Hand-over after visiting the customer, a small firm that builds inspection equipment to order, each unit for one plant or dam operator. They expect to sell ten a year.

They need a tethered, cylindrical underwater inspection vehicle. It swims to strainers in plant water tanks and to screens in dams, hovers there and sends pictures. Divers do this today, and the tanks are mildly radioactive.

**Water and duty**
- Fresh water, to 30 m and 40 °C; proof test at 4.5 bar outside pressure.
- Eight hours without surfacing; 1,000 rad over its life.
- Neutral in the water, and upright when left alone.

**Handling**
- Passes a hatch 800 mm square; at most 1,300 mm high, for the van.
- At most 40 kg. Hoisted on two plumb slings from their spreader bar, with a 2 g snatch; never by the tether.

**Swimming**
- Holds its place in a 0.4 m/s current from any side.
- Gets home with any one propulsion unit dead.
- May settle on loose stones at 0.5 m/s. A window may be marked but not broken.

**Pictures**
- A lit view ahead.
- A view from above of the vehicle itself and its tether.
- A zoom view in any direction from straight down to level, turning at 60°/s without ever having to unwind, and sharp from 1.5 m outward at full zoom.

**What it plugs into**
- Their surface unit: 375 V DC isolated from earth, 8 A breaker, 2,400 W at most, data on the same tether. It cuts the supply when the vehicle reports a leak.
- Their tether plug: seven contacts, for a bulkhead socket with M20 × 1.5 thread.

Operators will ask for different zoom cameras, so that camera must be reachable with hand tools without disturbing the main electronics. Parts and labour should stay under €30,000 each, with no tooling to pay off. Processes and suppliers are open.

# The design

**What the water asks**

At 30 m the water presses with 0.29 MPa, and at proof with 0.45 MPa. On a 340 mm opening, 0.294 MPa is 27 kN, so the flat ends are harder to make than the round wall.

For the current I take the whole outline, 0.33 m² with a drag coefficient of 1.2: 0.5 × 1,000 × 1.2 × 0.33 × 0.4² = 32 N, before the tether's own drag.

Eight hours at up to 2,400 W rules out a battery of sensible weight. Power comes down the tether, and the losses must leave through the hull.

**Eight thrusters, bought whole**

Six thrusters, four level and two upright, would swim. With one upright unit dead, though, the other tips the vehicle whenever it lifts. I use four upright on the diagonals, 267 mm from the axis, and four level ones set tangentially at 242 mm. Any three of either set still command their three motions.

Each gives 40 N. Its Ø76 propeller, less the Ø41 hub, would need about 71 W in an ideal duct, and the motor gives 0.4 N m at 3,300 rpm, or 138 W. Two units push along the weakest direction, for 80 N. One of them runs backwards, and at half thrust in reverse 60 N remain. A 20 N class would leave 30 N, which is too little.

The cost aim decides against making our own. Thrusters with potted cables and flooded motors are catalogue goods, and need no shaft seal.

**A plastic barrel between two ends**

The barrel is acetal, Ø360 with a 10 mm wall. An aluminium one would need a coat and care wherever it meets stainless steel. Acetal needs neither, which serves the cost, and 1,000 rad is far below what harms it. Hoop stress at proof is 0.45 × 180 / 10 = 8 MPa. Buckling of so short a tube comes at 0.92 × 2,800 × (10/175)^2.5 / (188/175) = 1.9 MPa. Long creep may halve that.

The lid is acetal too, 17 mm thick and 26 mm at the hub. A plain 17 mm disc would carry 1.25 × 0.29 × (170/17)² = 36 MPa and bow about 12 mm. At 24 mm it would carry half that, but weigh about 1 kg more and still bow 4 mm. Instead, four Ø12 aluminium pillars stand between bottom plate and lid, so the loads on the two ends bear against each other. I estimate up to 5.5 kN in each at 30 m. A pillar buckles at π² × 69,000 × 1,018 / 198² = 17.7 kN.

The bottom plate is of 6061, 8 mm thick at the rim and up to 11 mm inside it, because it is also the cooler. Two converters and eight speed controllers give it about 200 W at full load. Over 0.08 m² of wet face at 200 W/m²K, that is 12.5 K.

Acetal moves on metal with warmth and water, so the metal bolted to the barrel's two ends has Ø6.2 holes for M5.

**Looking down without a moving seal**

A pan-tilt unit in the water would need sealed shafts. A fixed housing with a clear dome needs none. The dome is a ball of 48 mm radius, and both camera axes pass through its centre, so the lens always looks squarely through it. The lens hood sweeps a radius of 43.7 mm, and the wall's inner radius is 45 mm.

Under water the dome is a lens of (1.585 − 1.333)/0.048 − 0.585/0.045 = −7.7 dioptres. A +7 close-up lens takes most of that back.

- **Pan:** a 0.06 N m stepper through 17:85 gears holds 0.3 N m. Bringing about 1 kg at 40 mm radius to 60°/s in 0.1 s takes 0.02 N m, plus friction. A slip ring makes the turn endless.
- **Tilt:** the same motor through a 16:40 belt holds 0.15 N m. The 0.28 kg camera group, even 10 mm off balance, asks 0.03 N m.

A skid under the dome would stand in the picture, so the cage stays open below. Polycarbonate rated for 20 J should take the landing: 4 J for the vehicle, perhaps 8 J with the water it drags along.

**The view from above**

The fisheye camera hangs from a bent stainless tube, Ø12 × 1.5, with its window 483 mm over the lid. From there the cage's edge lies about 34° off straight down. Drag on the mast is under 2 N. A 23 N pull at its top gives 23 × 666 / 116 = 132 MPa at the root, so it is no handle. Its foot stands on a bulkhead with a potted feed-through, so that a cracked tube doesn't flood the hull.

The front camera stands on the lid, with a lamp 43.5 mm to each side to keep the nearest lit particles out of the picture.

**A cage of flat parts**

Four 2.5 mm guard panels, a 3 mm top ring in two halves and a 30 × 6 bottom band bolt together, so a bent one is replaced alone. A welded tube frame would need a jig and be replaced whole. The slot in each panel takes out 0.77 kg. All is 316, and the band's 2.6 kg lies where weight keeps the vehicle upright.

**Making ten a year**

Nothing has a tool of its own.
- Cage, brackets and decks are laser cut, and bent where needed. Holes near bends are drilled afterwards.
- Barrel, lid and plate are milled, and round pieces turned. Their seals are O-rings in plain grooves.
- Small holders are printed in nylon.
- Cameras, steppers, converters, dome, connectors and glands are bought.

**Power and cables**

Two converters make 24 V, each for four thrusters. A thruster takes 8.6 A at rated torque, and its speed controller is set to a limit of 10 A. With 11.1 A the vehicle could take 2,400 W at its own end, which leaves nothing for the tether's loss. At 10 A four thrusters take 40 A, and the control board 3 A: 43 A of 50. At 95% efficiency the vehicle then takes at most 2 × 43 × 24 / 0.95 = 2,170 W.

Thruster cables loop down beside the hull and enter the bottom plate through potted penetrators, so the lid carries none of them. The lid's own cables end in plugs, with loops that let it rise 150 mm first. Leak probes sit on the plate and in the dome's rim.

**Assembly and service**

The bottom plate is the bench. The camera unit and lower housing go on from below; converters, decks, boards and pillars from above. Then come barrel, lid, top ring, thrusters, and last the panels and band. For a camera change, clamp ring and housing come off from below, while the lid stays shut.

**Check against the brief**

The model that follows has no free level view for the zoom camera. The customer's answer on that, and the tether's resistance, must be in hand before release.

- **30 m, 4.5 bar:** I estimate 18 MPa in the lid and 90 in the bottom plate at 30 m, so 28 and 138 at proof. Warm acetal yields at about 50 and 6061 at 240, so short-term stresses allow it; to be tested at proof. The lid's creep at 40 °C has to be worked out first.
- **40 °C for eight hours:** to be tested. The zoom camera, with its own fan, is the tightest: I estimate just under 20 K over the water, and its limit is 60 °C. That leaves no margin, so it needs a full heat balance or a hardier camera.
- **1,000 rad:** plastics are safe; cameras and boards to be tested.
- **Hatch and height:** met, 696 mm square and 1,158 mm.
- **Mass:** met by estimate, 32.9 kg.
- **Neutral and upright:** 33.1 litres displaced and weight 22 mm under buoyancy, by estimate. Trim plates of 0.14 kg in water, three drawn and room for five, can take off 0.42 kg or add 0.28 kg; to be tested. Sea water would need about 0.8 kg more.
- **Hoisting:** met, 323 N on each eye bolt rated 40 kg.
- **0.4 m/s current:** to be tested, with the tether's drag. That may be 60 − 32 = 28 N, and must be calculated from the tether's length and thickness.
- **One unit dead:** met by layout, at reduced thrust.
- **Stones at 0.5 m/s:** the dome's rating allows it; to be tested, as the lens hood stands only 1.3 mm behind the wall and may be struck. On a pointed stone the wall gives about 1 mm per 1.1 kN, and so meets the hood after 0.9 J of the 4 J. The hood must become shorter or soft. The dome can be marked, and a broken one would flood the hull.
- **View ahead and from above:** met ahead, with two lamps. The view from above has no lamp of its own, so in a dark tank it stays open: the mast needs one, unless the customer lights the tank.
- **Zoom view:** 60°/s and endless turning met. Missed in part: from level to about 13° below it, the cage's uprights and bottom edge stand in the picture. At level the widest picture also has the clamp ring in its top third, and a screw head slightly dims the zoomed one. I ask the customer whether operators can sink and turn the vehicle instead, to look out level between two uprights, zoomed in far enough to lose the bottom edge; a free view would need the dome below the cage's bottom edge, where it would meet the stones first.
- **Sharp from 1.5 m:** estimated from 1.2 m; to be tested.
- **Plug and leak signal:** plug met, with seven contacts and M20 × 1.5. Both leak probes are wired to the control board; the cut-off is to be tested with the surface unit.
- **2,400 W:** met at the thrusters' rated torque, with under 1,900 W at the vehicle's end. With every thruster at its 10 A limit it takes 2,170 W there. That leaves 230 W for the tether, which at 6.4 A allows about 5.5 Ω out and back. With more than that the limit would be missed, so the tether's resistance has to be checked against it.
- **Camera access:** met.
- **€30,000:** not costed; quotes and working hours must be added up before release. Bought thrusters and cameras, the uncoated acetal hull and tool-free parts serve it.

design.py (build123d, millimetres) builds the pieces and their assembly, and ends with product, the parts list, where each made piece names the folder of its shop programs. Its other words: bodies: what moves as one, the first standing still; joins: how the copies of a body hold; joints: a tree, each at 0 in the pose drawn; couples: gears, screws, belts and cables; cables: drawn only; order: each copy with the way it comes from, and how far; show: about six seconds of the product at work; yearly: how many are made in a year; spec: the ratings, loads, sizes and flows of such a product; drives: what moves each axis; tools: tool points with their payload; balances: it walks, flies, swims or balances. Part 1 of 4:

FILE: design.py
"""Tethered underwater inspection vehicle: an acetal pressure hull in a stainless cage, eight thrusters and three cameras."""

import math

from build123d import *


# ---------------------------------------------------------------- Sizes

# Metric threads and O-ring face grooves (cord: width, depth)
PITCH = {2.5: 0.45, 3: 0.5, 4: 0.7, 5: 0.8, 6: 1, 8: 1.25, 10: 1.5}
CLEAR = {2: 2.4, 2.5: 2.9, 3: 3.4, 4: 4.5, 5: 5.5, 10: 10.2}
INSERT_LENGTH = {4: 8, 5: 10}
INSERT_DEPTH = {4: 12, 5: 13}
GROOVE = {1: (1.4, 0.75), 1.5: (2, 1.15), 1.8: (2.5, 1.35), 2.65: (3.6, 2), 3.55: (4.8, 2.7)}

# O-rings, bore and cord
LID_INNER_SEAL, LID_OUTER_SEAL, PLATE_SEAL = (334, 3.55), (350, 3.55), (315, 3.55)
HOUSING_SEAL, CLAMP_SEAL, DOME_SEAL, PORT_SEAL = (148, 2.65), (212, 2.65), (100, 2.65), (65, 2.65)
MAST_SEAL, PEDESTAL_SEAL, CONNECTOR_SEAL = (36, 2.65), (30, 2.65), (25, 2.65)
HEAD_SEAL, FISHEYE_SEAL, M10_SEAL, M8_SEAL = (20, 1.8), (32, 1.8), (12, 1.5), (9, 1.5)
NECK_SEAL, LAMP_SEAL, GLAND_SEAL, PLUG_SEAL = (11.5, 1.5), (25, 1.5), (7, 1), (8, 1.5)

# Cage
CAGE_R, CAGE_T, CAGE_BEND = 345, 3, 4
PANEL_W, PANEL_H, PANEL_T = 196, 414, 2.5
PANEL_EAR, PANEL_LIP, PANEL_NOTCH, PANEL_NOTCH_R = 37, 17, 120, 16
PANEL_SLOT_W, PANEL_SLOT_H = 116, 358
PANEL_EYE_D, PANEL_EYE_Z = 13, 400
ARM_BOLTS = [(side * x, y) for side in (-1, 1) for x, y in ((80, 15), (90, 29))]  # across the panel, in from its face
BAND_BOLTS = [(side * x, z) for side in (-1, 1) for x, z in ((90, 26), (63, 16))]
BAND_H, BAND_T, BAND_Z, BAND_CORNER, BAND_END, BAND_BEND = 30, 6, 7, 133, 53, 8
BAND_R = CAGE_R - PANEL_T
RING_SCALLOP_AT, RING_SCALLOP_R, RING_END, RING_GAP, RIM_T = 267, 170, 343, 3, 1.5
RING_BORE = 376
EDGE_BREAK = 0.3  # brushed on both sides of the cut edges of panels, top ring and rim ring, which hands and tether meet
ARM_WINDOW_W, ARM_WINDOW_FROM, ARM_WINDOW_TO, ARM_CORNER = 148, 225, 327, 12

# Hull: rated for 30 m of fresh water at 40 C, and proved at 4.5 bar. Four pillars stand between bottom plate and lid, and take up to 5.5 kN each at 30 m.
# The lid then carries 18 MPa at most, the edges of its holes included, and the bottom plate 90. The barrel buckles at 20 bar, and at 10 after long creep.
RATED_DEPTH, PROOF_BAR = 30, 4.5
HULL_D, HULL_Z, FLANGE_D, FLANGE_T = 360, 238, 410, 9
HULL_WALL, HULL_FOOT, FOOT_BORE, LEAD_IN = 10, 17, 310, (1.5, 2.6)
HULL_BORE = HULL_D - 2 * HULL_WALL
HULL_CLEAR = 6.2  # for M5 in metal that is bolted to the hull, which moves 0.6 on it with warmth and water
DOWEL_D, DOWEL_L, DOWEL_SEAT, DOWEL_DEPTH, DOWEL_ANGLE, LID_DOWEL_D, PLATE_DOWEL_D = 4, 16, 3.95, 9, 14, 4.5, 5.2
LID_Z = PANEL_H + CAGE_T + FLANGE_T
HULL_H = LID_Z - HULL_Z
RIM_BOLT_R, RIM_BOLTS, EYE_ANGLES = 196, 12, (120, 300)
CROWN_D, LID_H, CROWN_EDGE = 360, 36, 6
LID_SPIGOT_D, LID_SPIGOT = HULL_BORE - 0.3, 10
LID_T, LID_HUB_T, LID_HUB_R, LID_SWEEP_R, LID_ROOM_R, LID_FILLET = 17, 26, 40, 80, 162, 5
LID_TOP = LID_Z + LID_H
PLATE_T = 8
PLATE_SPIGOT_D, PLATE_SPIGOT, PLATE_BOLT_R, LEG_BOLT_ANGLE = FOOT_BORE - 0.6, 3, 168, 5.5
PLATE_Z, FLOOR_Z = HULL_Z - PLATE_T, HULL_Z + PLATE_SPIGOT
PENETRATOR_R = 138
PILLAR_D, PILLAR_WAY_D, PILLAR_THREAD, PILLAR_STUD_L, PILLAR_STUD_IN = 12, 14, 12, 16, 6
PILLAR_PAIRS = (73, 90), (-73, 70)  # on the axes of the electronics, beside the converters and clear of the lid's inserts
CAP_D, CAP_T, CAP_SOCKET, CAP_SOCKET_D, CAP_SINK_D, CAP_SCREW_SUNK = 28, 8, 2, PILLAR_D + 0.1, 9.6, 0.3
PILLAR_L = LID_TOP - LID_T - CAP_T + CAP_SOCKET - FLOOR_Z
TRIM_SIZE, TRIM_R, TRIM_COUNT, TRIM_ANGLE, TRIM_WASHER_T = (55, 76, 5), 122.5, 3, 225, 0.8
STUD_R, STUD_Y, STUD_L, STUD_IN, ANODE_ANGLE, ANODE_D, ANODE_T = 138, 24, 40, 5, 195, 25, 10

# Lower housing and dome
HOUSING_Z, HOUSING_D, HOUSING_FLANGE_D, HOUSING_FLANGE_T, HOUSING_CREASE, HOUSING_BLEND = 89, 215, 256, 8, 48, 3
HOUSING_TOP_D, HOUSING_MOUTH, HOUSING_BORE, HOUSING_RECESS, HOUSING_TOP_T, HOUSING_BOLT_R = 162, 120, 206, 1, 8, 67
HOUSING_H, HOUSING_RECESS_D = PLATE_Z + HOUSING_RECESS - HOUSING_Z, HOUSING_TOP_D + 0.2
CLAMP_T, CLAMP_BOLT_R, CLAMP_BOLTS = 8, 119, 12
CLAMP_Z, CLAMP_H, CLAMP_BORE, CLAMP_THREAD = HOUSING_Z - CLAMP_T, 13, 92, 6
DOME_R, DOME_WALL, DOME_DROP, DOME_BORE, DOME_FLANGE_D, DOME_FLANGE_T = 48, 3, 18, 87, 116, 4
DOME_RING_D, DOME_RING_T, DOME_BOLT_R, DOME_BOLTS = 142, 3, 64.5, 8
DOME_Z = CLAMP_Z + DOME_RING_T + DOME_FLANGE_T
PROBE_ANGLE, PROBE_WAY_R, PROBE_WAY_D = 210, 52, 12

# Thruster, bought whole: z runs from the middle of the pad toward the tail, and the pad faces -x
DUCT_R, DUCT_TAIL_R, DUCT_BORE_R, DUCT_FRONT, DUCT_REAR, DUCT_BEAD = 50, 47, 40, -28, 18, 3
PAD_X, PAD_SIDE, PAD_PITCH = 51, 28, 19
POD_R, POD_BORE_R, TAIL_FRONT, TAIL_TIP, NOSE_TIP, POD_SEAM = 20.5, 18, 3.5, 42, -74, 0.7
BASE_FRONT, BASE_REAR, WEB_FRONT, WEB_REAR = -36.5, -22, -31, -28
TUBE_D, TUBE_END, STATOR_D, STATOR_L, STATOR_SEAT = 10.2, -6, 28, 20, -25
ARM_T, ARM_TIP_R, ARM_TIP_W, ARM_TIP_END, ARM_SCREW_Z, ARM_SCREW_SEAT, ARM_BOSS_W = 4, 45, 8, -14, -21, 48, 10
NOSE_SCREW_Y, NOSE_SCREW_SEAT, NOSE_VENT_Z, LEAD_X, LEAD_Z, LEAD_D = 11.5, -41.5, -50, -11, -43, 7
DUCT_SCREW, NOSE_SCREW, PAD_THREAD = (2.2, 9.5), (2.9, 13), 7
ROTOR_R, ROTOR_FRONT, ROTOR_BACK, SHAFT_D, END_PLAY = 17.5, -26, 0, 5, 0.1
PROP_R, PROP_PITCH, PROP_Z, PROP_FRONT, PROP_WALL = 38, 80, -9, -21, 2
BLADE = [(19, 17, 3), (26, 19, 2.4), (33, 18, 2), (39, 12, 1.6)]  # radius, chord, thickness
LIFT_R, LIFT_Z, SIDE_R, SIDE_Z = 267, 389, 242, 277
LIFT_ANGLES = (45, 135, 225, 315)
SIDE_ANGLES = ((0, -1), (180, -1), (90, 1), (270, 1))  # bearing, and the way round that the nose points

# Thruster brackets
BRACKET_T, BRACKET_BEND, BRACKET_CORNER, LEG_END = 5, 6.5, 5, 152
BRACKET_Z = PLATE_Z - BRACKET_T
SHIM_T, SHIM_W, SHIM_H = 3, 46, 36
LIFT_FACE, LIFT_W, LIFT_TOP = LIFT_R - PAD_X - SHIM_T, 55, 408
LIFT_SLOT_W, LIFT_SLOT_FROM, LIFT_SLOT_TO = 22, 263, 356
SIDE_FACE, SIDE_W, SIDE_TOP = SIDE_R - PAD_X, 50, 296
SENSOR_R, SENSOR_D, SENSOR_Z, SENSOR_L, SENSOR_LEAD_Z = 182, 22, 154, 50, 191
HOLDER_D, HOLDER_Z, HOLDER_LIP, HOLDER_EAR_T, HOLDER_EARS = 27, 182, (1.2, 3), 4, [(4, -20), (4, 20)]

# Lid fittings
MAST_AT, CAMERA_AT, CAMERA_TURN, VENT_AT = (78, 78), (-78, -78), -45, (65, -56)
PORT_D, PORT_T, PORT_WELL_D, PORT_BOLT_R, PORT_BOLTS, PORT_LUG_R = 88, 3, 44, 49, 12, 4.5
PORT_SEAT_D, PORT_WELL, PORT_FLOOR, PORT_BOSS_D, PORT_DEPTH = 50, 14, 4, 28, 30
VENT_D, VENT_H, VENT_FLUTES = 20, 10, 6
MAST_FOOT_D, MAST_BASE_T, MAST_FOOT_T, MAST_BOLT_R, MAST_NECK_D, MAST_NECK_L = 75, 16, 8, 29, 17, 6
MAST_PILOT_D, PEDESTAL_PILOT_D, PILOT_L, MAST_ROOM_D, MAST_ROOM_FLOOR, MAST_SOCKET_D, MAST_SOCKET_Z = 20, 16, 6, 30, 6, 12.2, 2
MAST_D, MAST_WALL, MAST_BEND_Z = 12, 1.5, 1097
MAST_BEND_R = round(math.hypot(*MAST_AT) / 2, 2)
MAST_Z = LID_TOP + MAST_BASE_T + MAST_SOCKET_Z
SLEEVE_Z, SLEEVE_D, SLEEVE_L, SLEEVE_CONE, SLEEVE_SOCKET_Z = 1046, 28.5, 51, 6, 39
HEAD_Z, HEAD_D, HEAD_BELL_D, HEAD_FLANGE_D, HEAD_FLANGE_T, HEAD_BOLT_R, HEAD_BEZEL_T = 945, 27, 45, 63, 5, 27, 4
HEAD_L = SLEEVE_Z - HEAD_Z
HEAD_BEZEL_BORE, FISHEYE_WINDOW_D, WINDOW_T, FISHEYE_D, FISHEYE_L = 34, 40, 4, 19, 45
SOCKET_D, SOCKET_L, PLUG_D = 6, 2, 5  # round keyed sockets of the cameras and the mast's gland, and their plugs, which pass the mast's 9 and the pedestal's 8
PEDESTAL_D, PEDESTAL_T, PEDESTAL_NECK_D, PEDESTAL_BLEND, PEDESTAL_H, PEDESTAL_BOLT_R = 70, 9, 21, 6, 34, 27
BOX_SIDE, BOX_DEPTH, BOX_EDGE, BEZEL_T, BEZEL_OPENING, BEZEL_PITCH, BEZEL_ROW = 50, 45, 3, 3, 30, 10.5, 5
BOX_ROOM, BOX_ROOM_R, BOX_BACK, BOX_WINDOW = 26, 4.5, 7, 36
BOX_GLANDS, BOX_SCREWS, CARRIER_BOLTS = [(-8, 8), (8, 8)], [(-8, -8), (8, -8)], [(-19, -9), (19, -9)]
LAMP_X, LAMP_D, LAMP_BEZEL_D, LAMP_L, LAMP_NOSE, LAMP_NUT_D, LAMP_NUT_L, LAMP_SCREW_ANGLE = 43.5, 33, 35, 28.5, 36, 32, 9, 60
LAMP_LENS_D, LAMP_LENS_T, LAMP_ROOM_D, LAMP_FLOOR, LAMP_STUD_D, LAMP_THREAD_D = 30, 3, 22, 20, 24, 32
CARRIER_T, CARRIER_EYE_D = 5, 35

# Pan and tilt unit
MODULE, PINION_TEETH, WHEEL_TEETH, BACKLASH = 1, 17, 85, 0.08
PAN_MOTOR_X = MODULE * (PINION_TEETH + WHEEL_TEETH) / 2
PAN_SEAT_D, PAN_HOUSING_L, PAN_FLANGE_T, PAN_BOLT_R, PAN_TOP = 40, 36, 4, 25, 5
PAN_BEARING, TILT_BEARING = (20, 32, 7, 23.8), (8, 16, 5, 10.6)  # bore, outside, width, over the inner ring
PAN_BEARING_SEAT, TILT_BEARING_SEAT = PAN_BEARING[1] - 0.02, TILT_BEARING[1] - 0.015  # N7
PAN_JOURNAL, TILT_JOURNAL = PAN_BEARING[0] - 0.02, TILT_BEARING[0] - 0.02  # sliding fits
WHEEL_Z, WHEEL_H, WHEEL_SCREW_Z, FLAG_R, FLAG_ANGLE, FLAG_L = FLOOR_Z + PAN_TOP, 19, 15.5, 37, 150, 12
PINION_Z, PINION_SCREW_Z = WHEEL_Z + 5.5, 10.5
MOTOR_POSTS, MOTOR_POST_L, MOTOR_PLATE_T = [(0, -22), (0, 22), (-2 * PAN_MOTOR_X, 0)], 30, 3
SLIP_D, SLIP_L, SLIP_FLANGE_D, SLIP_FLANGE_T, SLIP_BOLT_R, SLIP_STUB_D, SLIP_STUB_L = 22, 33, 44.5, 2.5, 17.5, 7.8, 9
STEPPER_SIDE, STEPPER_L, STEPPER_PITCH, STEPPER_PILOT, STEPPER_SHAFT, STEPPER_WASHER_T, STEPPER_SOCKET_Y = 28, 32, 23, 22, 20, 0.5, -9
TILT_Z = DOME_Z - DOME_DROP
CHEEK_X, CHEEK_T, CHEEK_W, CHEEK_H, CHEEK_SCREW_Y = 25, 6, 48, 120, 14
BRIDGE_T, BRIDGE_BORE, SPINDLE_BOLT_R, SPINDLE_FLAT, SPINDLE_FLAT_W = 5, 16, 17, 9.5, 5
SPINDLE_Z = TILT_Z + CHEEK_H + BRIDGE_T
BELT_C, BELT_X, BELT_PITCH, BELT_TEETH, SMALL_TEETH, LARGE_TEETH = 87.7, 36, 2, 116, 16, 40
PULLEY_W, SMALL_HUB_L = 9, 6
ZOOM_W, ZOOM_H, ZOOM_FRONT, ZOOM_BACK, ZOOM_LENS_D, ZOOM_LENS_L, ZOOM_SOCKET_X = 32, 40, 30, 30, 28, 8, -6
LIGHT_D, LIGHT_LED_R, LIGHT_LED_ANGLE, CLOSE_UP_L, HOOD_D, HOOD_L = 46, 19.5, 22, 5, 33, 5.5
SINK_SIZE, SINK_BASE, SINK_FINS, SINK_FIN_T = (28, 40, 12), 2, 8, 1
FAN_SIDE, FAN_T, FAN_PITCH, FAN_BORE, FAN_AT, FAN_SHELF_Y, FAN_SHELF_T = 40, 10, 32, 38, (18, -26), 48, 6  # the place is in the idle cheek's x and z
FAN_LEG_T, FAN_LEG_TOP, FAN_HOLDER_BOLTS = 3, 75, [(3, 70), (13, 70)]
YOKE_BOARD_Y, YOKE_BOARD_SIZE, YOKE_BOARD_BOLTS = 91, (46, 44), (38, 36)
YOKE_PLUGS = {"slip ring": (4, 0), "motor": (-6, 12), "home": (-6, 2), "camera": (-6, -10), "fan": (11, -11)}
CRADLE_T, CRADLE_W, CRADLE_X, CRADLE_SCREW_X = 3, 30, 20, 6
TRUNNION_PILOT, TRUNNION_FLANGE_T, TRUNNION_BOLT_R = 10, 2, 9.5
DRIVE_TRUNNION_L, IDLE_TRUNNION_L, TRUNNION_FLAT, TRUNNION_FLAT_L = 20, 12, 3.5, 7
TILT_RANGE, STOP_PINS, TILT_SWITCH_R, SWITCH_EAR = 90, [(-17, -8), (-17, 8)], 19, 8

# Electronics, on axes u and v that lie between the thrusters
STACK_TURN = 22.5
THRUSTER_PENETRATORS, SENSOR_PENETRATOR = (45, 120, 225, 300, 315, 135, 90, 270), 285
CONVERTER_U, CONVERTER_SIZE, CONVERTER_BOLTS, CONVERTER_LEAD_V, CONVERTER_PAD_T = 104, (61, 117, 14), (51, 107), 42, 0.2
CONVERTER_Z = FLOOR_Z + CONVERTER_PAD_T
ESC_V, ESC_SIZE, ESC_U = 93, (22, 42, 9), {45: 39, 90: 13, 120: -13, 135: -39}
SHUNT_V, SHUNT_SIZE, SHUNT_SOCKET_U = 59, (56, 20, 16), 20
DECK_D, DECK_T, DECK_POST_R, DECK_POST_ANGLE, DECK_CORNER = 300, 3, 142, 60, 5
LOWER_POST_L, UPPER_POST_L, BOARD_POST_L, BOARD_T = 70, 50, 6, 1.6
LOWER_DECK_Z = FLOOR_Z + LOWER_POST_L
UPPER_DECK_Z = LOWER_DECK_Z + DECK_T + UPPER_POST_L
DECK_TOP = UPPER_DECK_Z + DECK_T
DECK_WAY_D, ESC_WAY_V, CONTROL_WAY_V = 20, 92, -35
POWER_V, POWER_SIZE, POWER_BOLTS = 44, (110, 56), (100, 46)
POWER_PLUGS = {"plus": (3, -13), "minus": (-11, -13), "signals": (0, 23), "aux": (-32, -22), "out": (0, 15.5), "shunt": (26, 15.5)}
POWER_TERMINAL_H = 6  # REDCUBE screw terminals for ring lugs
CONTROL_V, CONTROL_SIZE, CONTROL_BOLTS = -86, (130, 80), (120, 70)
CONTROL_PLUGS = {"supply": (-47, 33), "bank 2": (-31, 33), "bank 1": (-11, 33), "pan": (12, 33), "tilt": (38, 33), "second supply": (-22, 22), "dome leak": (-3, 22),
                 "lamps": (-46, -33), "leak": (-33, -33), "network": (-20, -33), "computer": (-3, -33), "depth": (15, -33), "attitude": (33, -33)}
COMPUTER_V, COMPUTER_SIZE, COMPUTER_BOLTS, COMPUTER_SHIFT = 78, (85, 56), (58, 49), 10  # Raspberry Pi outline and holes
TETHER_SIZE, SWITCH_SIZE, ATTITUDE_SIZE, MODULE_U, MODULE_EAR = (84, 50, 18), (44, 52, 14), (24, 24, 10), 105, 6
ATTITUDE_AT, ATTITUDE_POST_L = (44, 124), 25  # the compass stands 100 from the converters' leads
LEAK_AT, EARTH_AT, EARTH_LAND = (-33, -138), (-66, 84), (12, 10, 0.5)  # the land's length between centres, width and depth

UP = (Align.CENTER, Align.CENTER, Align.MIN)
DOWN = (Align.CENTER, Align.CENTER, Align.MAX)
OVER = Rot(180, 0, 0)


# ---------------------------------------------------------------- Patterns and features


def polar(radius, angle):
    return radius * math.cos(math.radians(angle)), radius * math.sin(math.radians(angle))


def bolt_circle(radius, count, start=0, centre=(0, 0)):
    return [(centre[0] + x, centre[1] + y) for x, y in (polar(radius, start + 360 * k / count) for k in range(count))]


def corners(length, width, centre=(0, 0)):
    return [(centre[0] + i * length / 2, centre[1] + j * width / 2) for i, j in ((-1, -1), (1, -1), (1, 1), (-1, 1))]


def stack(u, v):
    """From the axes of the electronics to those of the hull."""
    return polar(math.hypot(u, v), math.degrees(math.atan2(v, u)) + STACK_TURN)


def on(z, points, turn=Location()):
    return [Pos(x, y, z) * turn for x, y in points]


def radial(r, z):
    """On the x axis at that radius and height, with z outward."""
    return Pos(r, 0, z) * Rot(0, 90, 0)


def seal_radius(seal):
    return (seal[0] + seal[1]) / 2


def groove_radii(seal):
    """The water presses from outside, so the ring lies against the inner wall."""
    return seal[0] / 2, seal[0] / 2 + GROOVE[seal[1]][0]


RIM_HOLES = bolt_circle(RIM_BOLT_R, RIM_BOLTS)
PLATE_HOLES = bolt_circle(PLATE_BOLT_R, 8, 22.5)
LEG_HOLES = [polar(PLATE_BOLT_R, side * LEG_BOLT_ANGLE) for side in (-1, 1)]
BRACKET_HOLES = [polar(PLATE_BOLT_R, 45 * k + side * LEG_BOLT_ANGLE) for k in range(8) for side in (-1, 1)]
PENETRATOR_HOLES = [polar(PENETRATOR_R, STACK_TURN + a) for a in (*THRUSTER_PENETRATORS, SENSOR_PENETRATOR)]
HOUSING_HOLES = bolt_circle(HOUSING_BOLT_R, 8, 22.5)
WEIGHT_HOLES = [(STUD_R, -STUD_Y), (STUD_R, STUD_Y)]
STUD_HOLES = [polar(math.hypot(x, y), TRIM_ANGLE + math.degrees(math.atan2(y, x))) for x, y in WEIGHT_HOLES]
ANODE_HOLE, PROBE_WAY = polar(STUD_R, ANODE_ANGLE), polar(PROBE_WAY_R, PROBE_ANGLE)
RIM_DOWEL, FOOT_DOWEL = polar(RIM_BOLT_R, DOWEL_ANGLE), polar(PLATE_BOLT_R, DOWEL_ANGLE)
DOME_HOLES = bolt_circle(DOME_BOLT_R, DOME_BOLTS)
CLAMP_HOLES = bolt_circle(CLAMP_BOLT_R, CLAMP_BOLTS, 15)
PORT_HOLES = bolt_circle(PORT_BOLT_R, PORT_BOLTS, 15)
MAST_HOLES = bolt_circle(MAST_BOLT_R, 8, 22.5)
HEAD_HOLES = bolt_circle(HEAD_BOLT_R, 8, 35)
PEDESTAL_HOLES = bolt_circle(PEDESTAL_BOLT_R, 8)
LID_MAST_HOLES = [(MAST_AT[0] + x, MAST_AT[1] + y) for x, y in MAST_HOLES]
LID_CAMERA_HOLES = [(CAMERA_AT[0] + x, CAMERA_AT[1] + y) for x, y in PEDESTAL_HOLES]
BEZEL_HOLES = [tuple((k - (BEZEL_ROW - 1) / 2) * BEZEL_PITCH for k in (i, j)) for i in range(BEZEL_ROW) for j in range(BEZEL_ROW) if {i, j} & {0, BEZEL_ROW - 1}]
PAN_HOLES = bolt_circle(PAN_BOLT_R, 4, 45)
SPINDLE_HOLES = bolt_circle(SPINDLE_BOLT_R, 4, 45)
STEPPER_HOLES = corners(STEPPER_PITCH, STEPPER_PITCH)
BRIDGE_HOLES = corners(2 * CHEEK_X + CHEEK_T, 2 * CHEEK_SCREW_Y)
TRUNNION_HOLES = bolt_circle(TRUNNION_BOLT_R, 2, 90)
PAD_HOLES = corners(PAD_PITCH, PAD_PITCH)
MOTOR_POST_HOLES = [(PAN_MOTOR_X + x, y) for x, y in MOTOR_POSTS]
SLIP_HOLES = bolt_circle(SLIP_BOLT_R, 3, 60)
PAN_SWITCH_HOLE = polar(math.hypot(FLAG_R, SWITCH_EAR), FLAG_ANGLE - math.degrees(math.atan2(SWITCH_EAR, FLAG_R)))
CONVERTER_HOLES = [stack(u, v) for side in (1, -1) for u, v in corners(*CONVERTER_BOLTS, (side * CONVERTER_U, 0))]
DECK_POSTS = bolt_circle(DECK_POST_R, 4, DECK_POST_ANGLE)
PILLARS = [(side * u, side * v) for side in (1, -1) for u, v in PILLAR_PAIRS]
YOKE_POSTS = corners(*YOKE_BOARD_BOLTS, (0, YOKE_BOARD_Y))
DECK_WAYS = corners(2 * CONVERTER_U, 2 * CONVERTER_LEAD_V)
POWER_POSTS = corners(*POWER_BOLTS, (0, POWER_V)) + corners(*POWER_BOLTS, (0, -POWER_V))
CONTROL_POSTS = corners(*CONTROL_BOLTS, (0, CONTROL_V))
COMPUTER_POSTS = corners(*COMPUTER_BOLTS, (0, COMPUTER_V))
MODULE_HOLES = [(u + side * (size[0] / 2 + MODULE_EAR), 0) for u, size in ((0, TETHER_SIZE), (-MODULE_U, SWITCH_SIZE)) for side in (-1, 1)]
ATTITUDE_POSTS = bolt_circle(ATTITUDE_SIZE[0] / 2 + MODULE_EAR, 2, 0, ATTITUDE_AT)


def chamfered(profile):
    """A closed outline of (r, z) in which a third number chamfers that corner."""
    points = []
    for before, corner, after in zip(profile[-1:] + profile, profile, profile[1:] + profile):
        if len(corner) == 2:
            points.append(corner)
            continue
        for r, z, *_ in (before, after):
            share = corner[2] / math.hypot(r - corner[0], z - corner[1])
            points.append((corner[0] + share * (r - corner[0]), corner[1] + share * (z - corner[1])))
    return points


def half_section(profile):
    with BuildSketch(Plane.XZ) as section:
        Polygon(*chamfered(profile), align=None)
    return section.sketch


def turned(profile):
    with BuildPart() as piece:
        revolve(half_section(profile), Axis.Z)
    return piece.part


def tube_profile(outside, bore, low, high):
    return [(bore / 2, low), (outside / 2, low), (outside / 2, high), (bore / 2, high)]


def recess(groove, before, after):
    """The corners of a turned groove (diameter, from, to) between two outside diameters."""
    d, start, end = groove
    return (before / 2, start), (d / 2, start), (d / 2, end), (after / 2, end)


def blend(edges, r, z, radius):
    """Rounds the corner of a turned piece at that radius and height."""
    fillet([edge for edge in edges.filter_by(GeomType.CIRCLE) if math.dist((edge.radius, edge.arc_center.Z), (r, z)) < 0.01], radius)


def holes(places, d, depth):
    """Holes that run down the z axis of each place."""
    with Locations(*places):
        Cylinder(d / 2, depth, align=DOWN, mode=Mode.SUBTRACT)


def core_drill(d, pitch=None):
    return round(d - (pitch or PITCH[d]), 2)


def drilled_depth(d, depth):
    return depth + 2 * PITCH[d]


def blind_threads(places, d, depth):
    holes(places, d, depth)
    holes(places, core_drill(d), drilled_depth(d, depth))


def lead_socket(place):
    """A round socket that stands on the z axis of its place."""
    with Locations(place):
        Cylinder(SOCKET_D / 2, SOCKET_L, align=UP)
    holes([place * Pos(0, 0, SOCKET_L)], PLUG_D, SOCKET_L / 2)


def seal_groove(place, seal):
    """A face groove for an O-ring, sunk down the z axis of its place."""
    inner, outer = groove_radii(seal)
    add(place * turned(tube_profile(2 * outer, 2 * inner, -GROOVE[seal[1]][1], 0)), mode=Mode.SUBTRACT)


def seated(place, seal):
    """Where the O-ring of such a groove lies."""
    return place * Pos(0, 0, -GROOVE[seal[1]][1] / 2)


def bent_section(plane, points, thickness, radius):
    """A strip with its outer face through the points, that bends to the left."""
    with BuildSketch(plane) as section:
        ways = [(Vector(b) - Vector(a)).normalized() for a, b in zip(points, points[1:])]
        normals = [Vector(-way.Y, way.X) for way in ways]
        mitres = [normals[0], *((a + b) / (1 + a.dot(b)) for a, b in zip(normals, normals[1:])), normals[-1]]
        inner = [Vector(p) + m * thickness for p, m in zip(points, mitres)]
        with BuildLine():
            FilletPolyline(*points, radius=radius + thickness)
            FilletPolyline(*inner, radius=radius)
            Line(points[0], inner[0])
            Line(points[-1], inner[-1])
        make_face()
    return section.sketch


# ---------------------------------------------------------------- Cage


def panel_flange_outline():
    """A flange seen from above: two ears with a lip between them."""
    with BuildSketch() as outline:
        Rectangle(PANEL_W, PANEL_EAR, align=(Align.CENTER, Align.MIN))
        with Locations((0, PANEL_LIP)):
            RectangleRounded(PANEL_NOTCH, 4 * PANEL_EAR, PANEL_NOTCH_R, align=(Align.CENTER, Align.MIN), mode=Mode.SUBTRACT)
        fillet(outline.vertices().group_by(Axis.Y)[-1], CAGE_T)
    return outline.sketch


def make_guard_panel():
    with BuildPart() as panel:
        side = bent_section(Plane.YZ, [(PANEL_EAR, PANEL_H), (0, PANEL_H), (0, 0), (PANEL_EAR, 0)], PANEL_T, CAGE_BEND)
        extrude(side, PANEL_W / 2, both=True)
        extrude(panel_flange_outline(), PANEL_H, dir=(0, 0, 1), mode=Mode.INTERSECT)
        with BuildSketch(Plane.XZ):
            with Locations((0, PANEL_H / 2)):
                SlotOverall(PANEL_SLOT_H, PANEL_SLOT_W, rotation=90)
            with Locations((0, PANEL_EYE_Z)):
                Circle(PANEL_EYE_D / 2)
        extrude(amount=-PANEL_T, mode=Mode.SUBTRACT)
        chamfer([edge for edge in panel.edges() if round(edge.length, 2) not in (PANEL_T, PANEL_W)], EDGE_BREAK)  # all but those through the sheet and along the bends
        holes([Pos(x, 0, z) * Rot(90, 0, 0) for x, z in BAND_BOLTS], CLEAR[5], PANEL_T)
        holes(on(PANEL_H, ARM_BOLTS), CLEAR[5], PANEL_T)
    return panel.part


BAND_LINE = [(BAND_END, -BAND_R), (BAND_CORNER, -BAND_R), (BAND_R, -BAND_CORNER), (BAND_R, -BAND_END)]
BAND_HOLES = [at for x, z in BAND_BOLTS[2:] for at in (Pos(x, -BAND_R, z - BAND_Z) * Rot(90, 0, 0), Pos(BAND_R, -x, z - BAND_Z) * Rot(0, 90, 0))]


def make_band_section():
    with BuildPart() as band:
        extrude(bent_section(Plane.XY, BAND_LINE, BAND_T, BAND_BEND), BAND_H, dir=(0, 0, 1))
        holes(BAND_HOLES, CLEAR[5], BAND_T)
    return band.part


def make_top_ring_half():
    with BuildPart() as ring:
        with BuildSketch() as plate:
            Rectangle(2 * RING_END, 2 * RING_END)
            with Locations(*corners(2 * RING_SCALLOP_AT, 2 * RING_SCALLOP_AT)):
                Circle(RING_SCALLOP_R, mode=Mode.SUBTRACT)
            fillet(plate.vertices(), ARM_CORNER)
            Circle(RING_BORE / 2, mode=Mode.SUBTRACT)
            with PolarLocations((ARM_WINDOW_FROM + ARM_WINDOW_TO) / 2, 4):
                RectangleRounded(ARM_WINDOW_TO - ARM_WINDOW_FROM, ARM_WINDOW_W, ARM_CORNER, mode=Mode.SUBTRACT)
            with Locations(Rot(0, 0, 45) * Pos(RING_GAP / 2, 0)):
                Rectangle(2 * CAGE_R, 4 * CAGE_R, align=(Align.MIN, Align.CENTER), mode=Mode.INTERSECT)
        extrude(amount=CAGE_T)
        chamfer(ring.faces().filter_by(Plane.XY).edges(), EDGE_BREAK)
        holes(on(CAGE_T, RIM_HOLES), HULL_CLEAR, CAGE_T)
        with PolarLocations(CAGE_R, 4):
            holes(on(CAGE_T, [(-y, x) for x, y in ARM_BOLTS]), CLEAR[5], CAGE_T)
    return ring.part


def make_rim_ring():
    with BuildPart() as ring:
        with BuildSketch():
            Circle(FLANGE_D / 2)
            Circle(CROWN_D / 2 + 1, mode=Mode.SUBTRACT)
        extrude(amount=RIM_T)
        chamfer(ring.faces().filter_by(Plane.XY).edges(), EDGE_BREAK)
        holes(on(RIM_T, RIM_HOLES), HULL_CLEAR, RIM_T)
    return ring.part


# ---------------------------------------------------------------- Pressure hull

BARREL = [(FOOT_BORE / 2, 0, 0.5), (HULL_D / 2, 0, 0.5), (HULL_D / 2, HULL_H - FLANGE_T), (FLANGE_D / 2, HULL_H - FLANGE_T), (FLANGE_D / 2, HULL_H, 0.5),
          (HULL_BORE / 2 + LEAD_IN[0], HULL_H), (HULL_BORE / 2, HULL_H - LEAD_IN[1]), (HULL_BORE / 2, HULL_FOOT), (FOOT_BORE / 2, HULL_FOOT)]


def make_barrel():
    """The groove lies over the wall, clear of the flange's root. A dowel in each end lets plate and lid go on one way only."""
    with BuildPart() as barrel:
        revolve(half_section(BARREL), Axis.Z)
        seal_groove(Pos(0, 0, HULL_H), LID_OUTER_SEAL)
        holes(on(HULL_H, RIM_HOLES), CLEAR[5], FLANGE_T)
        holes(on(0, PLATE_HOLES + BRACKET_HOLES, OVER), 6, INSERT_DEPTH[5])
        holes(on(HULL_H, [RIM_DOWEL]) + on(0, [FOOT_DOWEL], OVER), DOWEL_SEAT, DOWEL_DEPTH)
        holes(on(0, [FOOT_DOWEL], OVER), 3.8, DOWEL_DEPTH + 1)
    return barrel.part


SPIGOT_GROOVE_W, SPIGOT_GROOVE_DEPTH = 4.5, GROOVE[LID_INNER_SEAL[1]][1]
LID_GROOVE = HULL_BORE - 2 * SPIGOT_GROOVE_DEPTH, 2 - LID_SPIGOT, 2 - LID_SPIGOT + SPIGOT_GROOVE_W
LID_HUB, LID_CEILING = LID_H - LID_HUB_T, LID_H - LID_T
LID_SWEEP = ((LID_SWEEP_R - LID_HUB_R) ** 2 + (LID_CEILING - LID_HUB) ** 2) / (2 * (LID_CEILING - LID_HUB))  # radius of the arc from hub to ceiling
LID = [(0, LID_HUB), (LID_HUB_R, LID_HUB), (LID_SWEEP_R, LID_CEILING), (LID_ROOM_R, LID_CEILING), (LID_ROOM_R, -LID_SPIGOT), (LID_SPIGOT_D / 2, -LID_SPIGOT, 0.5),
       *recess(LID_GROOVE, LID_SPIGOT_D, LID_SPIGOT_D), (LID_SPIGOT_D / 2, 0), (FLANGE_D / 2, 0), (FLANGE_D / 2, FLANGE_T), (CROWN_D / 2, FLANGE_T), (CROWN_D / 2, LID_H), (0, LID_H)]
LID_BORES = [((0, 0), PORT_SEAT_D, PORT_SEAL), (MAST_AT, MAST_PILOT_D, MAST_SEAL), (CAMERA_AT, PEDESTAL_PILOT_D, PEDESTAL_SEAL)]


def make_lid():
    """The underside has no step: it sweeps from the hub into one flat ceiling, on which the pillars bear and through which the small bores pass."""
    centre, hub, *rest = chamfered(LID)
    with BuildPart() as lid:
        with BuildSketch(Plane.XZ):
            with BuildLine():
                TangentArc(rest[0], hub, tangent=(-1, 0))
                Polyline(*rest, centre, hub)
            make_face()
        revolve(axis=Axis.Z)
        blend(lid.edges(), LID_ROOM_R, LID_CEILING, LID_FILLET)
        fillet(lid.faces().sort_by(Axis.Z)[-1].outer_wire().edges(), CROWN_EDGE)
        holes(on(FLANGE_T, RIM_HOLES), CLEAR[5], FLANGE_T)
        holes(on(FLANGE_T, [RIM_DOWEL]), LID_DOWEL_D, FLANGE_T)
        for centre, d, seal in LID_BORES:
            with Locations((*centre, LID_H)):
                CounterSinkHole(d / 2, d / 2 + 0.5, counter_sink_angle=90)
            seal_groove(Pos(*centre, LID_H), seal)
        holes(on(LID_H, PORT_HOLES + LID_CAMERA_HOLES), 5, INSERT_DEPTH[4])
        holes(on(LID_H, LID_MAST_HOLES), 6, INSERT_DEPTH[5])
        holes(on(LID_H, [VENT_AT]), 10, LID_H)
    return lid.part


PLATE_H = PLATE_T + PLATE_SPIGOT
PLATE = [(PAN_SEAT_D / 2, HOUSING_RECESS), (HOUSING_RECESS_D / 2, HOUSING_RECESS), (HOUSING_RECESS_D / 2, 0), (HULL_D / 2, 0, 1), (HULL_D / 2, PLATE_T),
         (PLATE_SPIGOT_D / 2, PLATE_T), (PLATE_SPIGOT_D / 2, PLATE_H, 0.5), (PAN_SEAT_D / 2, PLATE_H, 0.5)]
PLATE_M3 = CONVERTER_HOLES
PLATE_M4 = [stack(u, v) for u, v in (*DECK_POSTS, *PILLARS, EARTH_AT)]
PLATE_THREAD, STUD_THREAD = 7.2, 6.2
EARTH_LAND_ENDS = [stack(EARTH_AT[0] - along, EARTH_AT[1]) for along in (0, EARTH_LAND[0])]


def make_bottom_plate():
    with BuildPart() as plate:
        revolve(half_section(PLATE), Axis.Z)
        seal_groove(Pos(0, 0, PLATE_T), PLATE_SEAL)
        seal_groove(Pos(0, 0, HOUSING_RECESS) * OVER, HOUSING_SEAL)
        holes(on(PLATE_T, PLATE_HOLES + BRACKET_HOLES), HULL_CLEAR, PLATE_T)
        holes(on(PLATE_T, [FOOT_DOWEL]), PLATE_DOWEL_D, PLATE_T)
        holes(on(PLATE_H, PENETRATOR_HOLES), CLEAR[10], PLATE_H)
        holes(on(PLATE_H, [PROBE_WAY]), PROBE_WAY_D, PLATE_H)
        holes(on(PLATE_H, HOUSING_HOLES), 5, PLATE_H)
        holes(on(PLATE_H, PAN_HOLES), 4, PLATE_H)
        holes(on(PLATE_H, [*MOTOR_POST_HOLES, PAN_SWITCH_HOLE]), 3, PLATE_H)
        blind_threads(on(PLATE_H, PLATE_M3), 3, PLATE_THREAD)
        blind_threads(on(PLATE_H, PLATE_M4), 4, PLATE_THREAD)
        blind_threads(on(0, [*STUD_HOLES, ANODE_HOLE], OVER), 4, STUD_THREAD)
        with BuildSketch(Plane.XY.offset(PLATE_H)):  # bare land for the earth lug
            SlotArc(Edge.make_line(*EARTH_LAND_ENDS), EARTH_LAND[1])
        extrude(amount=-EARTH_LAND[2], mode=Mode.SUBTRACT)
    return plate.part


PILLAR = [(0, 0), (PILLAR_D / 2, 0, 0.4), (PILLAR_D / 2, PILLAR_L, 0.4), (0, PILLAR_L)]
PILLAR_CAP = [(CLEAR[4] / 2, CAP_SOCKET), (CAP_SOCKET_D / 2, CAP_SOCKET), (CAP_SOCKET_D / 2, 0, 0.3), (CAP_D / 2, 0, 3), (CAP_D / 2, CAP_T, 1),
              (CLEAR[4] / 2, CAP_T, (CAP_SINK_D - CLEAR[4]) / 2)]


def make_pillar():
    """The water presses lid and bottom plate toward each other, and the pillars set the one against the other. That halves the lid's stress, and keeps the converters' seats flat within 0.1.
    The lid only lies on them, and does so from 0.3 tight to 0.7 loose, which covers tolerance and warmth; each buckles at 17 kN, and takes 8 at the proof"""
    with BuildPart() as pillar:
        revolve(half_section(PILLAR), Axis.Z)
        blind_threads([OVER, Pos(0, 0, PILLAR_L)], 4, PILLAR_THREAD)
    return pillar.part


def make_pillar_cap():
    """Spreads a pillar's load on the acetal, to 12 MPa"""
    return turned(PILLAR_CAP)


def make_trim_weight():
    """Hangs under the bottom plate, opposite the mast, on two studs that take from none to five. Each is half a per cent of lift"""
    with BuildPart() as weight:
        with BuildSketch(), Locations((TRIM_R, 0)):
            RectangleRounded(*TRIM_SIZE[:2], 6)
        extrude(amount=TRIM_SIZE[2])
        holes(on(TRIM_SIZE[2], WEIGHT_HOLES), 5.5, TRIM_SIZE[2])
    return weight.part


LOWER_HOUSING = [(HOUSING_BORE / 2, 0, 0.5), (HOUSING_FLANGE_D / 2, 0, 0.5), (HOUSING_FLANGE_D / 2, HOUSING_FLANGE_T, 0.5), (HOUSING_D / 2, HOUSING_FLANGE_T),
                 (HOUSING_D / 2, HOUSING_CREASE), (HOUSING_TOP_D / 2, HOUSING_H - 3), (HOUSING_TOP_D / 2, HOUSING_H, 0.3), (HOUSING_MOUTH / 2, HOUSING_H, 0.5),
                 (HOUSING_MOUTH / 2, HOUSING_H - HOUSING_TOP_T, 0.5), (HOUSING_TOP_D / 2 - 4, HOUSING_H - HOUSING_TOP_T), (HOUSING_BORE / 2, HOUSING_CREASE)]
HOUSING_ROOT = HOUSING_D / 2, HOUSING_FLANGE_T, HOUSING_BLEND


def make_lower_housing():
    """Screwed to the bottom plate from inside, so that it comes off from below while the lid stays shut."""
    with BuildPart() as housing:
        revolve(half_section(LOWER_HOUSING), Axis.Z)
        blend(housing.edges(), *HOUSING_ROOT)
        seal_groove(OVER, CLAMP_SEAL)
        holes(on(HOUSING_FLANGE_T, CLAMP_HOLES), CLEAR[5], HOUSING_FLANGE_T)
        holes(on(HOUSING_H, HOUSING_HOLES), CLEAR[5], HOUSING_TOP_T)
    return housing.part


DOME_SEAT = DOME_Z - CLAMP_Z
CLAMP_RING = [(CLAMP_BORE / 2, DOME_SEAT, 0.3), (DOME_FLANGE_D / 2 + 0.15, DOME_SEAT), (DOME_FLANGE_D / 2 + 0.15, DOME_RING_T, 0.4), (DOME_RING_D / 2 + 0.4, DOME_RING_T), (DOME_RING_D / 2 + 0.4, 0, 0.4),
              (HOUSING_FLANGE_D / 2, 0, 0.5), (HOUSING_FLANGE_D / 2, CLAMP_T, 0.5), (HOUSING_BORE / 2 - 0.1, CLAMP_T), (HOUSING_BORE / 2 - 0.1, CLAMP_H, 1), (CLAMP_BORE / 2, CLAMP_H, 0.5)]


def make_clamp_ring():
    """Closes the housing and carries the dome, which the water presses on its seat."""
    with BuildPart() as ring:
        revolve(half_section(CLAMP_RING), Axis.Z)
        seal_groove(Pos(0, 0, DOME_SEAT) * OVER, DOME_SEAL)
        holes(on(CLAMP_T, CLAMP_HOLES), CLEAR[5], CLAMP_T)
        blind_threads(on(DOME_RING_T, DOME_HOLES, OVER), 3, CLAMP_THREAD)
    return ring.part


def make_dome():
    """A ball that runs on past its equator to the clamp ring, so that it is the same lens at every tilt; its sealing face is at z = 0.
    The cage is open below, so it is of polycarbonate and takes 20 J: a landing on a stone at 0.5 m/s, 4 J, marks it but doesn't break it"""
    with BuildPart() as dome:
        with BuildSketch(Plane.XZ):
            Rectangle(DOME_FLANGE_D, DOME_FLANGE_T, align=(Align.CENTER, Align.MAX))
            for mode, radius, neck in ((Mode.ADD, DOME_R, DOME_BORE + 2 * DOME_WALL), (Mode.SUBTRACT, DOME_R - DOME_WALL, DOME_BORE)):
                Rectangle(neck, DOME_DROP, align=(Align.CENTER, Align.MAX), mode=mode)
                with Locations((0, -DOME_DROP)):
                    Circle(radius, mode=mode)
            Rectangle(DOME_FLANGE_D, DOME_FLANGE_D, align=(Align.MIN, Align.MAX), mode=Mode.INTERSECT)
        revolve(axis=Axis.Z)
    return dome.part


DOME_SINK_D = 6.8


def dome_ring_outline():
    with BuildSketch() as outline:
        Circle(DOME_RING_D / 2)
        Circle(DOME_R + 1, mode=Mode.SUBTRACT)
    return outline.sketch


def make_dome_ring():
    """Lies flush with the clamp ring"""
    with BuildPart() as ring:
        extrude(dome_ring_outline(), DOME_RING_T)
        with Locations(*on(0, DOME_HOLES, OVER)):
            CounterSinkHole(CLEAR[3] / 2, DOME_SINK_D / 2, counter_sink_angle=90)
    return ring.part


PROBE_SOCKET = 14, 8, 5


def make_dome_probe():
    """A ring of sensing tape in the clamp ring's bore, with its socket on z = 0: water from any of the three seals runs over it"""
    with BuildPart() as probe:
        revolve(half_section(tube_profile(CLAMP_BORE - 0.1, CLAMP_BORE - 1.6, DOME_SEAT - CLAMP_H + 0.2, 1)), Axis.Z)
        with Locations((CLAMP_BORE / 2 - 0.5, 0)):
            Box(*PROBE_SOCKET, align=(Align.MIN, Align.CENTER, Align.MIN))
    return probe.part


def make_anode():
    return turned([(0, -STUD_IN), (2, -STUD_IN, 0.4), (2, 0), (ANODE_D / 2, 0), (ANODE_D / 2, ANODE_T, 2), (0, ANODE_T)])


# ---------------------------------------------------------------- Thruster

PAD = Pos(-PAD_X, 0, 0) * Rot(0, -90, 0)
ARM_SCREWS = [Rot(0, 0, 90 * k) * Pos(ARM_SCREW_SEAT, 0, ARM_SCREW_Z) * Rot(0, 90, 0) for k in range(4)]
NOSE_SCREWS = [(0, -NOSE_SCREW_Y), (0, NOSE_SCREW_Y)]

def make_duct():
    """Nozzle with its beaded outlet and mounting pad, a boss at each screw, and the tail cone on four fins."""
    with BuildPart() as duct:
        with BuildSketch(Plane.XZ):
            with BuildLine():
                lip = TangentArc((DUCT_R - 2.5, DUCT_FRONT), (DUCT_R, DUCT_FRONT + 2.5), tangent=(1, 0))
                band = Line(lip @ 1, (DUCT_R, DUCT_FRONT + 13))
                waist = Spline(band @ 1, (DUCT_TAIL_R, DUCT_FRONT + 23), tangents=((0, 1), (0, 1)))
                skirt = Line(waist @ 1, (DUCT_TAIL_R, DUCT_REAR - DUCT_BEAD))
                edge = ThreePointArc(skirt @ 1, (DUCT_TAIL_R + 0.7, DUCT_REAR - DUCT_BEAD / 2), (DUCT_TAIL_R - 1, DUCT_REAR))
                Polyline(edge @ 1, (0, DUCT_REAR), (0, DUCT_FRONT), lip @ 0)
            make_face()
        revolve(axis=Axis.Z)
        with BuildSketch(Plane.YZ.offset(-PAD_X)):
            RectangleRounded(PAD_SIDE, PAD_SIDE, 4.5)
        extrude(amount=PAD_X - DUCT_BORE_R)
        for k in range(4):
            with BuildSketch(Plane(Rot(0, 0, 90 * k) * Plane.YZ.offset(-PAD_X).location)):
                with Locations((0, ARM_SCREW_Z + 5)):
                    SlotCenterToCenter(10, ARM_BOSS_W, rotation=90)
            extrude(amount=PAD_X - DUCT_BORE_R)
        with BuildSketch(Plane.XZ):
            with BuildLine():
                throat = Line((DUCT_BORE_R, DUCT_FRONT + 12), (DUCT_BORE_R, DUCT_REAR - 12))
                inlet = TangentArc(throat @ 0, (DUCT_R - 4, DUCT_FRONT), tangent=(0, -1))
                outlet = TangentArc(throat @ 1, (DUCT_TAIL_R - 2.5, DUCT_REAR), tangent=(0, 1))
                Polyline(outlet @ 1, (0, DUCT_REAR), (0, DUCT_FRONT), inlet @ 1)
            make_face()
        revolve(axis=Axis.Z, mode=Mode.SUBTRACT)
        with BuildSketch(Plane.XZ):
            with BuildLine():
                ogive = TangentArc((POD_R, 6), (1, TAIL_TIP), tangent=(0, 1))
                Polyline(ogive @ 1, (0, TAIL_TIP), (0, TAIL_TIP - 7), (12, 22), (POD_BORE_R, 8), (POD_BORE_R, TAIL_FRONT), (POD_R, TAIL_FRONT), ogive @ 0)
            make_face()
        revolve(axis=Axis.Z)
        for k in range(4):
            with BuildSketch(Plane(Rot(0, 0, 45 + 90 * k) * Plane.YZ.offset(POD_BORE_R).location)):
                with Locations((0, DUCT_REAR - 6.5)):
                    SlotOverall(11, 2.6, rotation=90)
            extrude(amount=DUCT_TAIL_R - 1.5 - POD_BORE_R)
        with Locations((0, 0, DUCT_FRONT)), PolarLocations(ARM_TIP_R - 5, 4):
            Box(10, ARM_TIP_W + 0.8, ARM_TIP_END - DUCT_FRONT, align=UP, mode=Mode.SUBTRACT)
        holes(ARM_SCREWS, 2.5, ARM_SCREW_SEAT - ARM_TIP_R)
        holes([at * OVER for at in ARM_SCREWS], 5, 4)
        holes([PAD * Pos(x, y) for x, y in PAD_HOLES], 3, PAD_THREAD)
    return duct.part


def make_motor_base():
    """Hub with four arms, and the tube whose water-lubricated sleeves carry the shaft."""
    with BuildPart() as base:
        for k in range(4):
            with BuildSketch(Plane(Rot(0, 0, 90 * k) * Plane.XZ.location)):
                Polygon((POD_BORE_R, BASE_FRONT), (POD_R, BASE_FRONT), (DUCT_BORE_R + 1, DUCT_FRONT + 2), (DUCT_BORE_R + 1, ARM_TIP_END - 3), (POD_R, BASE_REAR), (POD_BORE_R, BASE_REAR), align=None)
            extrude(amount=ARM_T / 2, both=True)
        with Locations((0, 0, ARM_TIP_END)), PolarLocations((DUCT_BORE_R + ARM_TIP_R) / 2, 4):
            Box(ARM_TIP_R - DUCT_BORE_R, ARM_TIP_W, ARM_TIP_END - DUCT_FRONT - 2, align=DOWN)
        revolve(half_section([(0, WEB_FRONT), (POD_BORE_R, WEB_FRONT), (POD_BORE_R, BASE_FRONT), (POD_R, BASE_FRONT, POD_SEAM), (POD_R, BASE_REAR), (POD_BORE_R, BASE_REAR),
                              (POD_BORE_R, WEB_REAR), (6.5, WEB_REAR), (6.5, STATOR_SEAT), (TUBE_D / 2, STATOR_SEAT), (TUBE_D / 2, TUBE_END, 0.3), (0, TUBE_END)]), Axis.Z)
        with Locations(*on(BASE_FRONT, NOSE_SCREWS)):
            Cylinder(3.2, WEB_REAR - BASE_FRONT, align=UP)
        holes(on(BASE_FRONT, NOSE_SCREWS, OVER), NOSE_SCREW[0], WEB_REAR - BASE_FRONT)
        holes([Pos(0, 0, TUBE_END)], SHAFT_D + 0.06, TUBE_END - WEB_FRONT)
        holes([Pos(LEAD_X, 0, WEB_REAR)], LEAD_D + 0.4, WEB_REAR - WEB_FRONT)
        holes([at * Pos(0, 0, ARM_TIP_R - ARM_SCREW_SEAT) for at in ARM_SCREWS], DUCT_SCREW[0], 8)
    return base.part


def make_nose_cone():
    with BuildPart() as nose:
        with BuildSketch(Plane.XZ):
            with BuildLine():
                ogive = Spline((POD_R, BASE_FRONT - 10), (14, NOSE_TIP + 8), (0, NOSE_TIP), tangents=((0, -1), (-1, -0.2)))
                Polyline(ogive @ 1, (0, NOSE_TIP + 13), (6, NOSE_TIP + 15), (POD_BORE_R - 2.2, BASE_FRONT - 12), (POD_BORE_R - 2.2, BASE_FRONT + 2),
                         (POD_BORE_R - 0.8, BASE_FRONT + 2), (POD_BORE_R - 0.4, BASE_FRONT + 1.4), (POD_BORE_R - 0.4, BASE_FRONT),
                         (POD_R - POD_SEAM, BASE_FRONT), (POD_R, BASE_FRONT - POD_SEAM), ogive @ 0)
            make_face()
        revolve(axis=Axis.Z)
        with Locations(*on(BASE_FRONT, NOSE_SCREWS)):
            Cylinder(4.6, 23, align=DOWN)
        with BuildSketch(Plane.XY.offset(NOSE_SCREW_SEAT)):
            with Locations(*NOSE_SCREWS):
                Circle(3.1)
        extrude(amount=NOSE_TIP, mode=Mode.SUBTRACT)
        holes(on(BASE_FRONT, NOSE_SCREWS), 3.2, BASE_FRONT - NOSE_SCREW_SEAT)
        holes([Pos(-POD_R - 1, 0, LEAD_Z) * Rot(0, -90, 0)], LEAD_D, 8)
        holes([Rot(0, 0, side + angle) * radial(POD_R + 1, NOSE_VENT_Z) for side in (0, 180) for angle in (-45, -15, 15, 45)], 1.8, 9)
    return nose.part


def make_right_propeller():
    with BuildPart() as blade:
        for radius, chord, thick in BLADE:
            with BuildSketch(Plane.YZ.offset(radius)):
                with Locations((0, PROP_Z)):
                    Ellipse(chord / 2, thick / 2, rotation=math.degrees(math.atan(PROP_PITCH / (2 * math.pi * radius))))
        loft()
        Cylinder(PROP_R, 60, mode=Mode.INTERSECT)
    with BuildPart() as propeller:
        with PolarLocations(0, 3, 30):
            add(blade.part)
        with Locations((0, 0, PROP_FRONT)):
            Cylinder(POD_R, ROTOR_BACK + PROP_WALL - PROP_FRONT, align=UP)
        holes([Pos(0, 0, ROTOR_BACK)], 2 * ROTOR_R + 0.1, ROTOR_BACK - PROP_FRONT)
    return propeller.part


def make_left_propeller():
    with BuildPart() as propeller:
        mirror(make_right_propeller(), Plane.XZ)
    return propeller.part


def make_thruster_stator():
    """Nine potted teeth with their windings, and the stem in which the cable is potted."""
    with BuildPart() as stator:
        with BuildSketch(Plane.XY.offset(STATOR_SEAT)):
            Circle(STATOR_D / 2)
            Circle(STATOR_D / 2 - 1.2, mode=Mode.SUBTRACT)
            with PolarLocations(STATOR_D / 2 - 0.6, 9):
                Rectangle(3, 1.6, mode=Mode.SUBTRACT)
            with PolarLocations(10, 9, 20):
                Rectangle(6.5, 3)
            Circle(7.2)
            Circle(TUBE_D / 2 + 0.05, mode=Mode.SUBTRACT)
        extrude(amount=STATOR_L)
        with Locations((0, 0, STATOR_SEAT - 1.5)), PolarLocations(9.8, 9, 20):
            Box(5.2, 4.8, STATOR_L + 3, align=UP)
        with Locations((LEAD_X, 0, STATOR_SEAT - 1.2)):
            Cylinder(LEAD_D / 2, STATOR_SEAT - LEAD_Z + 2.5, align=DOWN)
    return stator.part


def make_thruster_rotor():
    """Iron bell with twelve magnets, on its stainless shaft with the thrust collar."""
    collar, face, iron = WEB_FRONT - END_PLAY, TUBE_END + END_PLAY, ROTOR_R - 1.2
    with BuildPart() as rotor:
        revolve(half_section([(0, collar - 5), (5, collar - 5, 0.3), (5, collar), (SHAFT_D / 2, collar), (SHAFT_D / 2, face), (4.5, face), (4.5, ROTOR_BACK - 3), (iron, ROTOR_BACK - 3),
                              (iron, ROTOR_FRONT), (ROTOR_R, ROTOR_FRONT), (ROTOR_R, ROTOR_BACK, 0.4), (0, ROTOR_BACK)]), Axis.Z)
        with Locations((0, 0, STATOR_SEAT)), PolarLocations(iron - 0.85, 12):
            Box(1.9, 6, STATOR_L, align=UP)
    return rotor.part


# ---------------------------------------------------------------- Thruster brackets

HOLDER_HOLES = [(SENSOR_R + x, y) for x, y in HOLDER_EARS]


def bracket_line(face, top):
    return [(LEG_END, 0), (face, 0), (face, top - BRACKET_Z)]


def pad_places(face, thruster_z):
    return [Pos(face, y, thruster_z - BRACKET_Z + z) * Rot(0, 90, 0) for y, z in PAD_HOLES]


def bracket(face, width, top, thruster_z):
    """An angle whose leg lies under the bottom plate; x is the distance from the hull's axis."""
    with BuildPart() as angle:
        side = bent_section(Plane.XZ, bracket_line(face, top), BRACKET_T, BRACKET_BEND)
        extrude(side, width / 2, both=True)
        fillet(angle.edges().filter_by(Axis.X).group_by(Axis.Z)[-1] + angle.edges().filter_by(Axis.Z).group_by(Axis.X)[0], BRACKET_CORNER)
        holes(on(BRACKET_T, LEG_HOLES), HULL_CLEAR, BRACKET_T)
        holes(pad_places(face, thruster_z), CLEAR[3], BRACKET_T)
    return angle.part


def make_lift_bracket():
    with BuildPart() as lift:
        add(bracket(LIFT_FACE, LIFT_W, LIFT_TOP, LIFT_Z))
        with BuildSketch(Plane.YZ.offset(LIFT_FACE)):
            with Locations((0, (LIFT_SLOT_FROM + LIFT_SLOT_TO) / 2 - BRACKET_Z)):
                SlotOverall(LIFT_SLOT_TO - LIFT_SLOT_FROM, LIFT_SLOT_W, rotation=90)
        extrude(amount=-BRACKET_T, mode=Mode.SUBTRACT)
        holes(on(BRACKET_T, HOLDER_HOLES), 4, BRACKET_T)
    return lift.part


def make_side_bracket():
    return bracket(SIDE_FACE, SIDE_W, SIDE_TOP, SIDE_Z)


def make_thruster_shim():
    with BuildPart() as shim:
        with BuildSketch():
            RectangleRounded(SHIM_H, SHIM_W, BRACKET_CORNER)
        extrude(amount=SHIM_T)
        holes(on(SHIM_T, PAD_HOLES), CLEAR[3], SHIM_T)
    return shim.part


SENSOR_LEAD_WAY = math.degrees(math.atan2(*reversed([a - b for a, b in zip(polar(PENETRATOR_R, SENSOR_PENETRATOR + STACK_TURN - LIFT_ANGLES[3]), (SENSOR_R, 0))])))
HOLDER_L = BRACKET_Z - HOLDER_Z
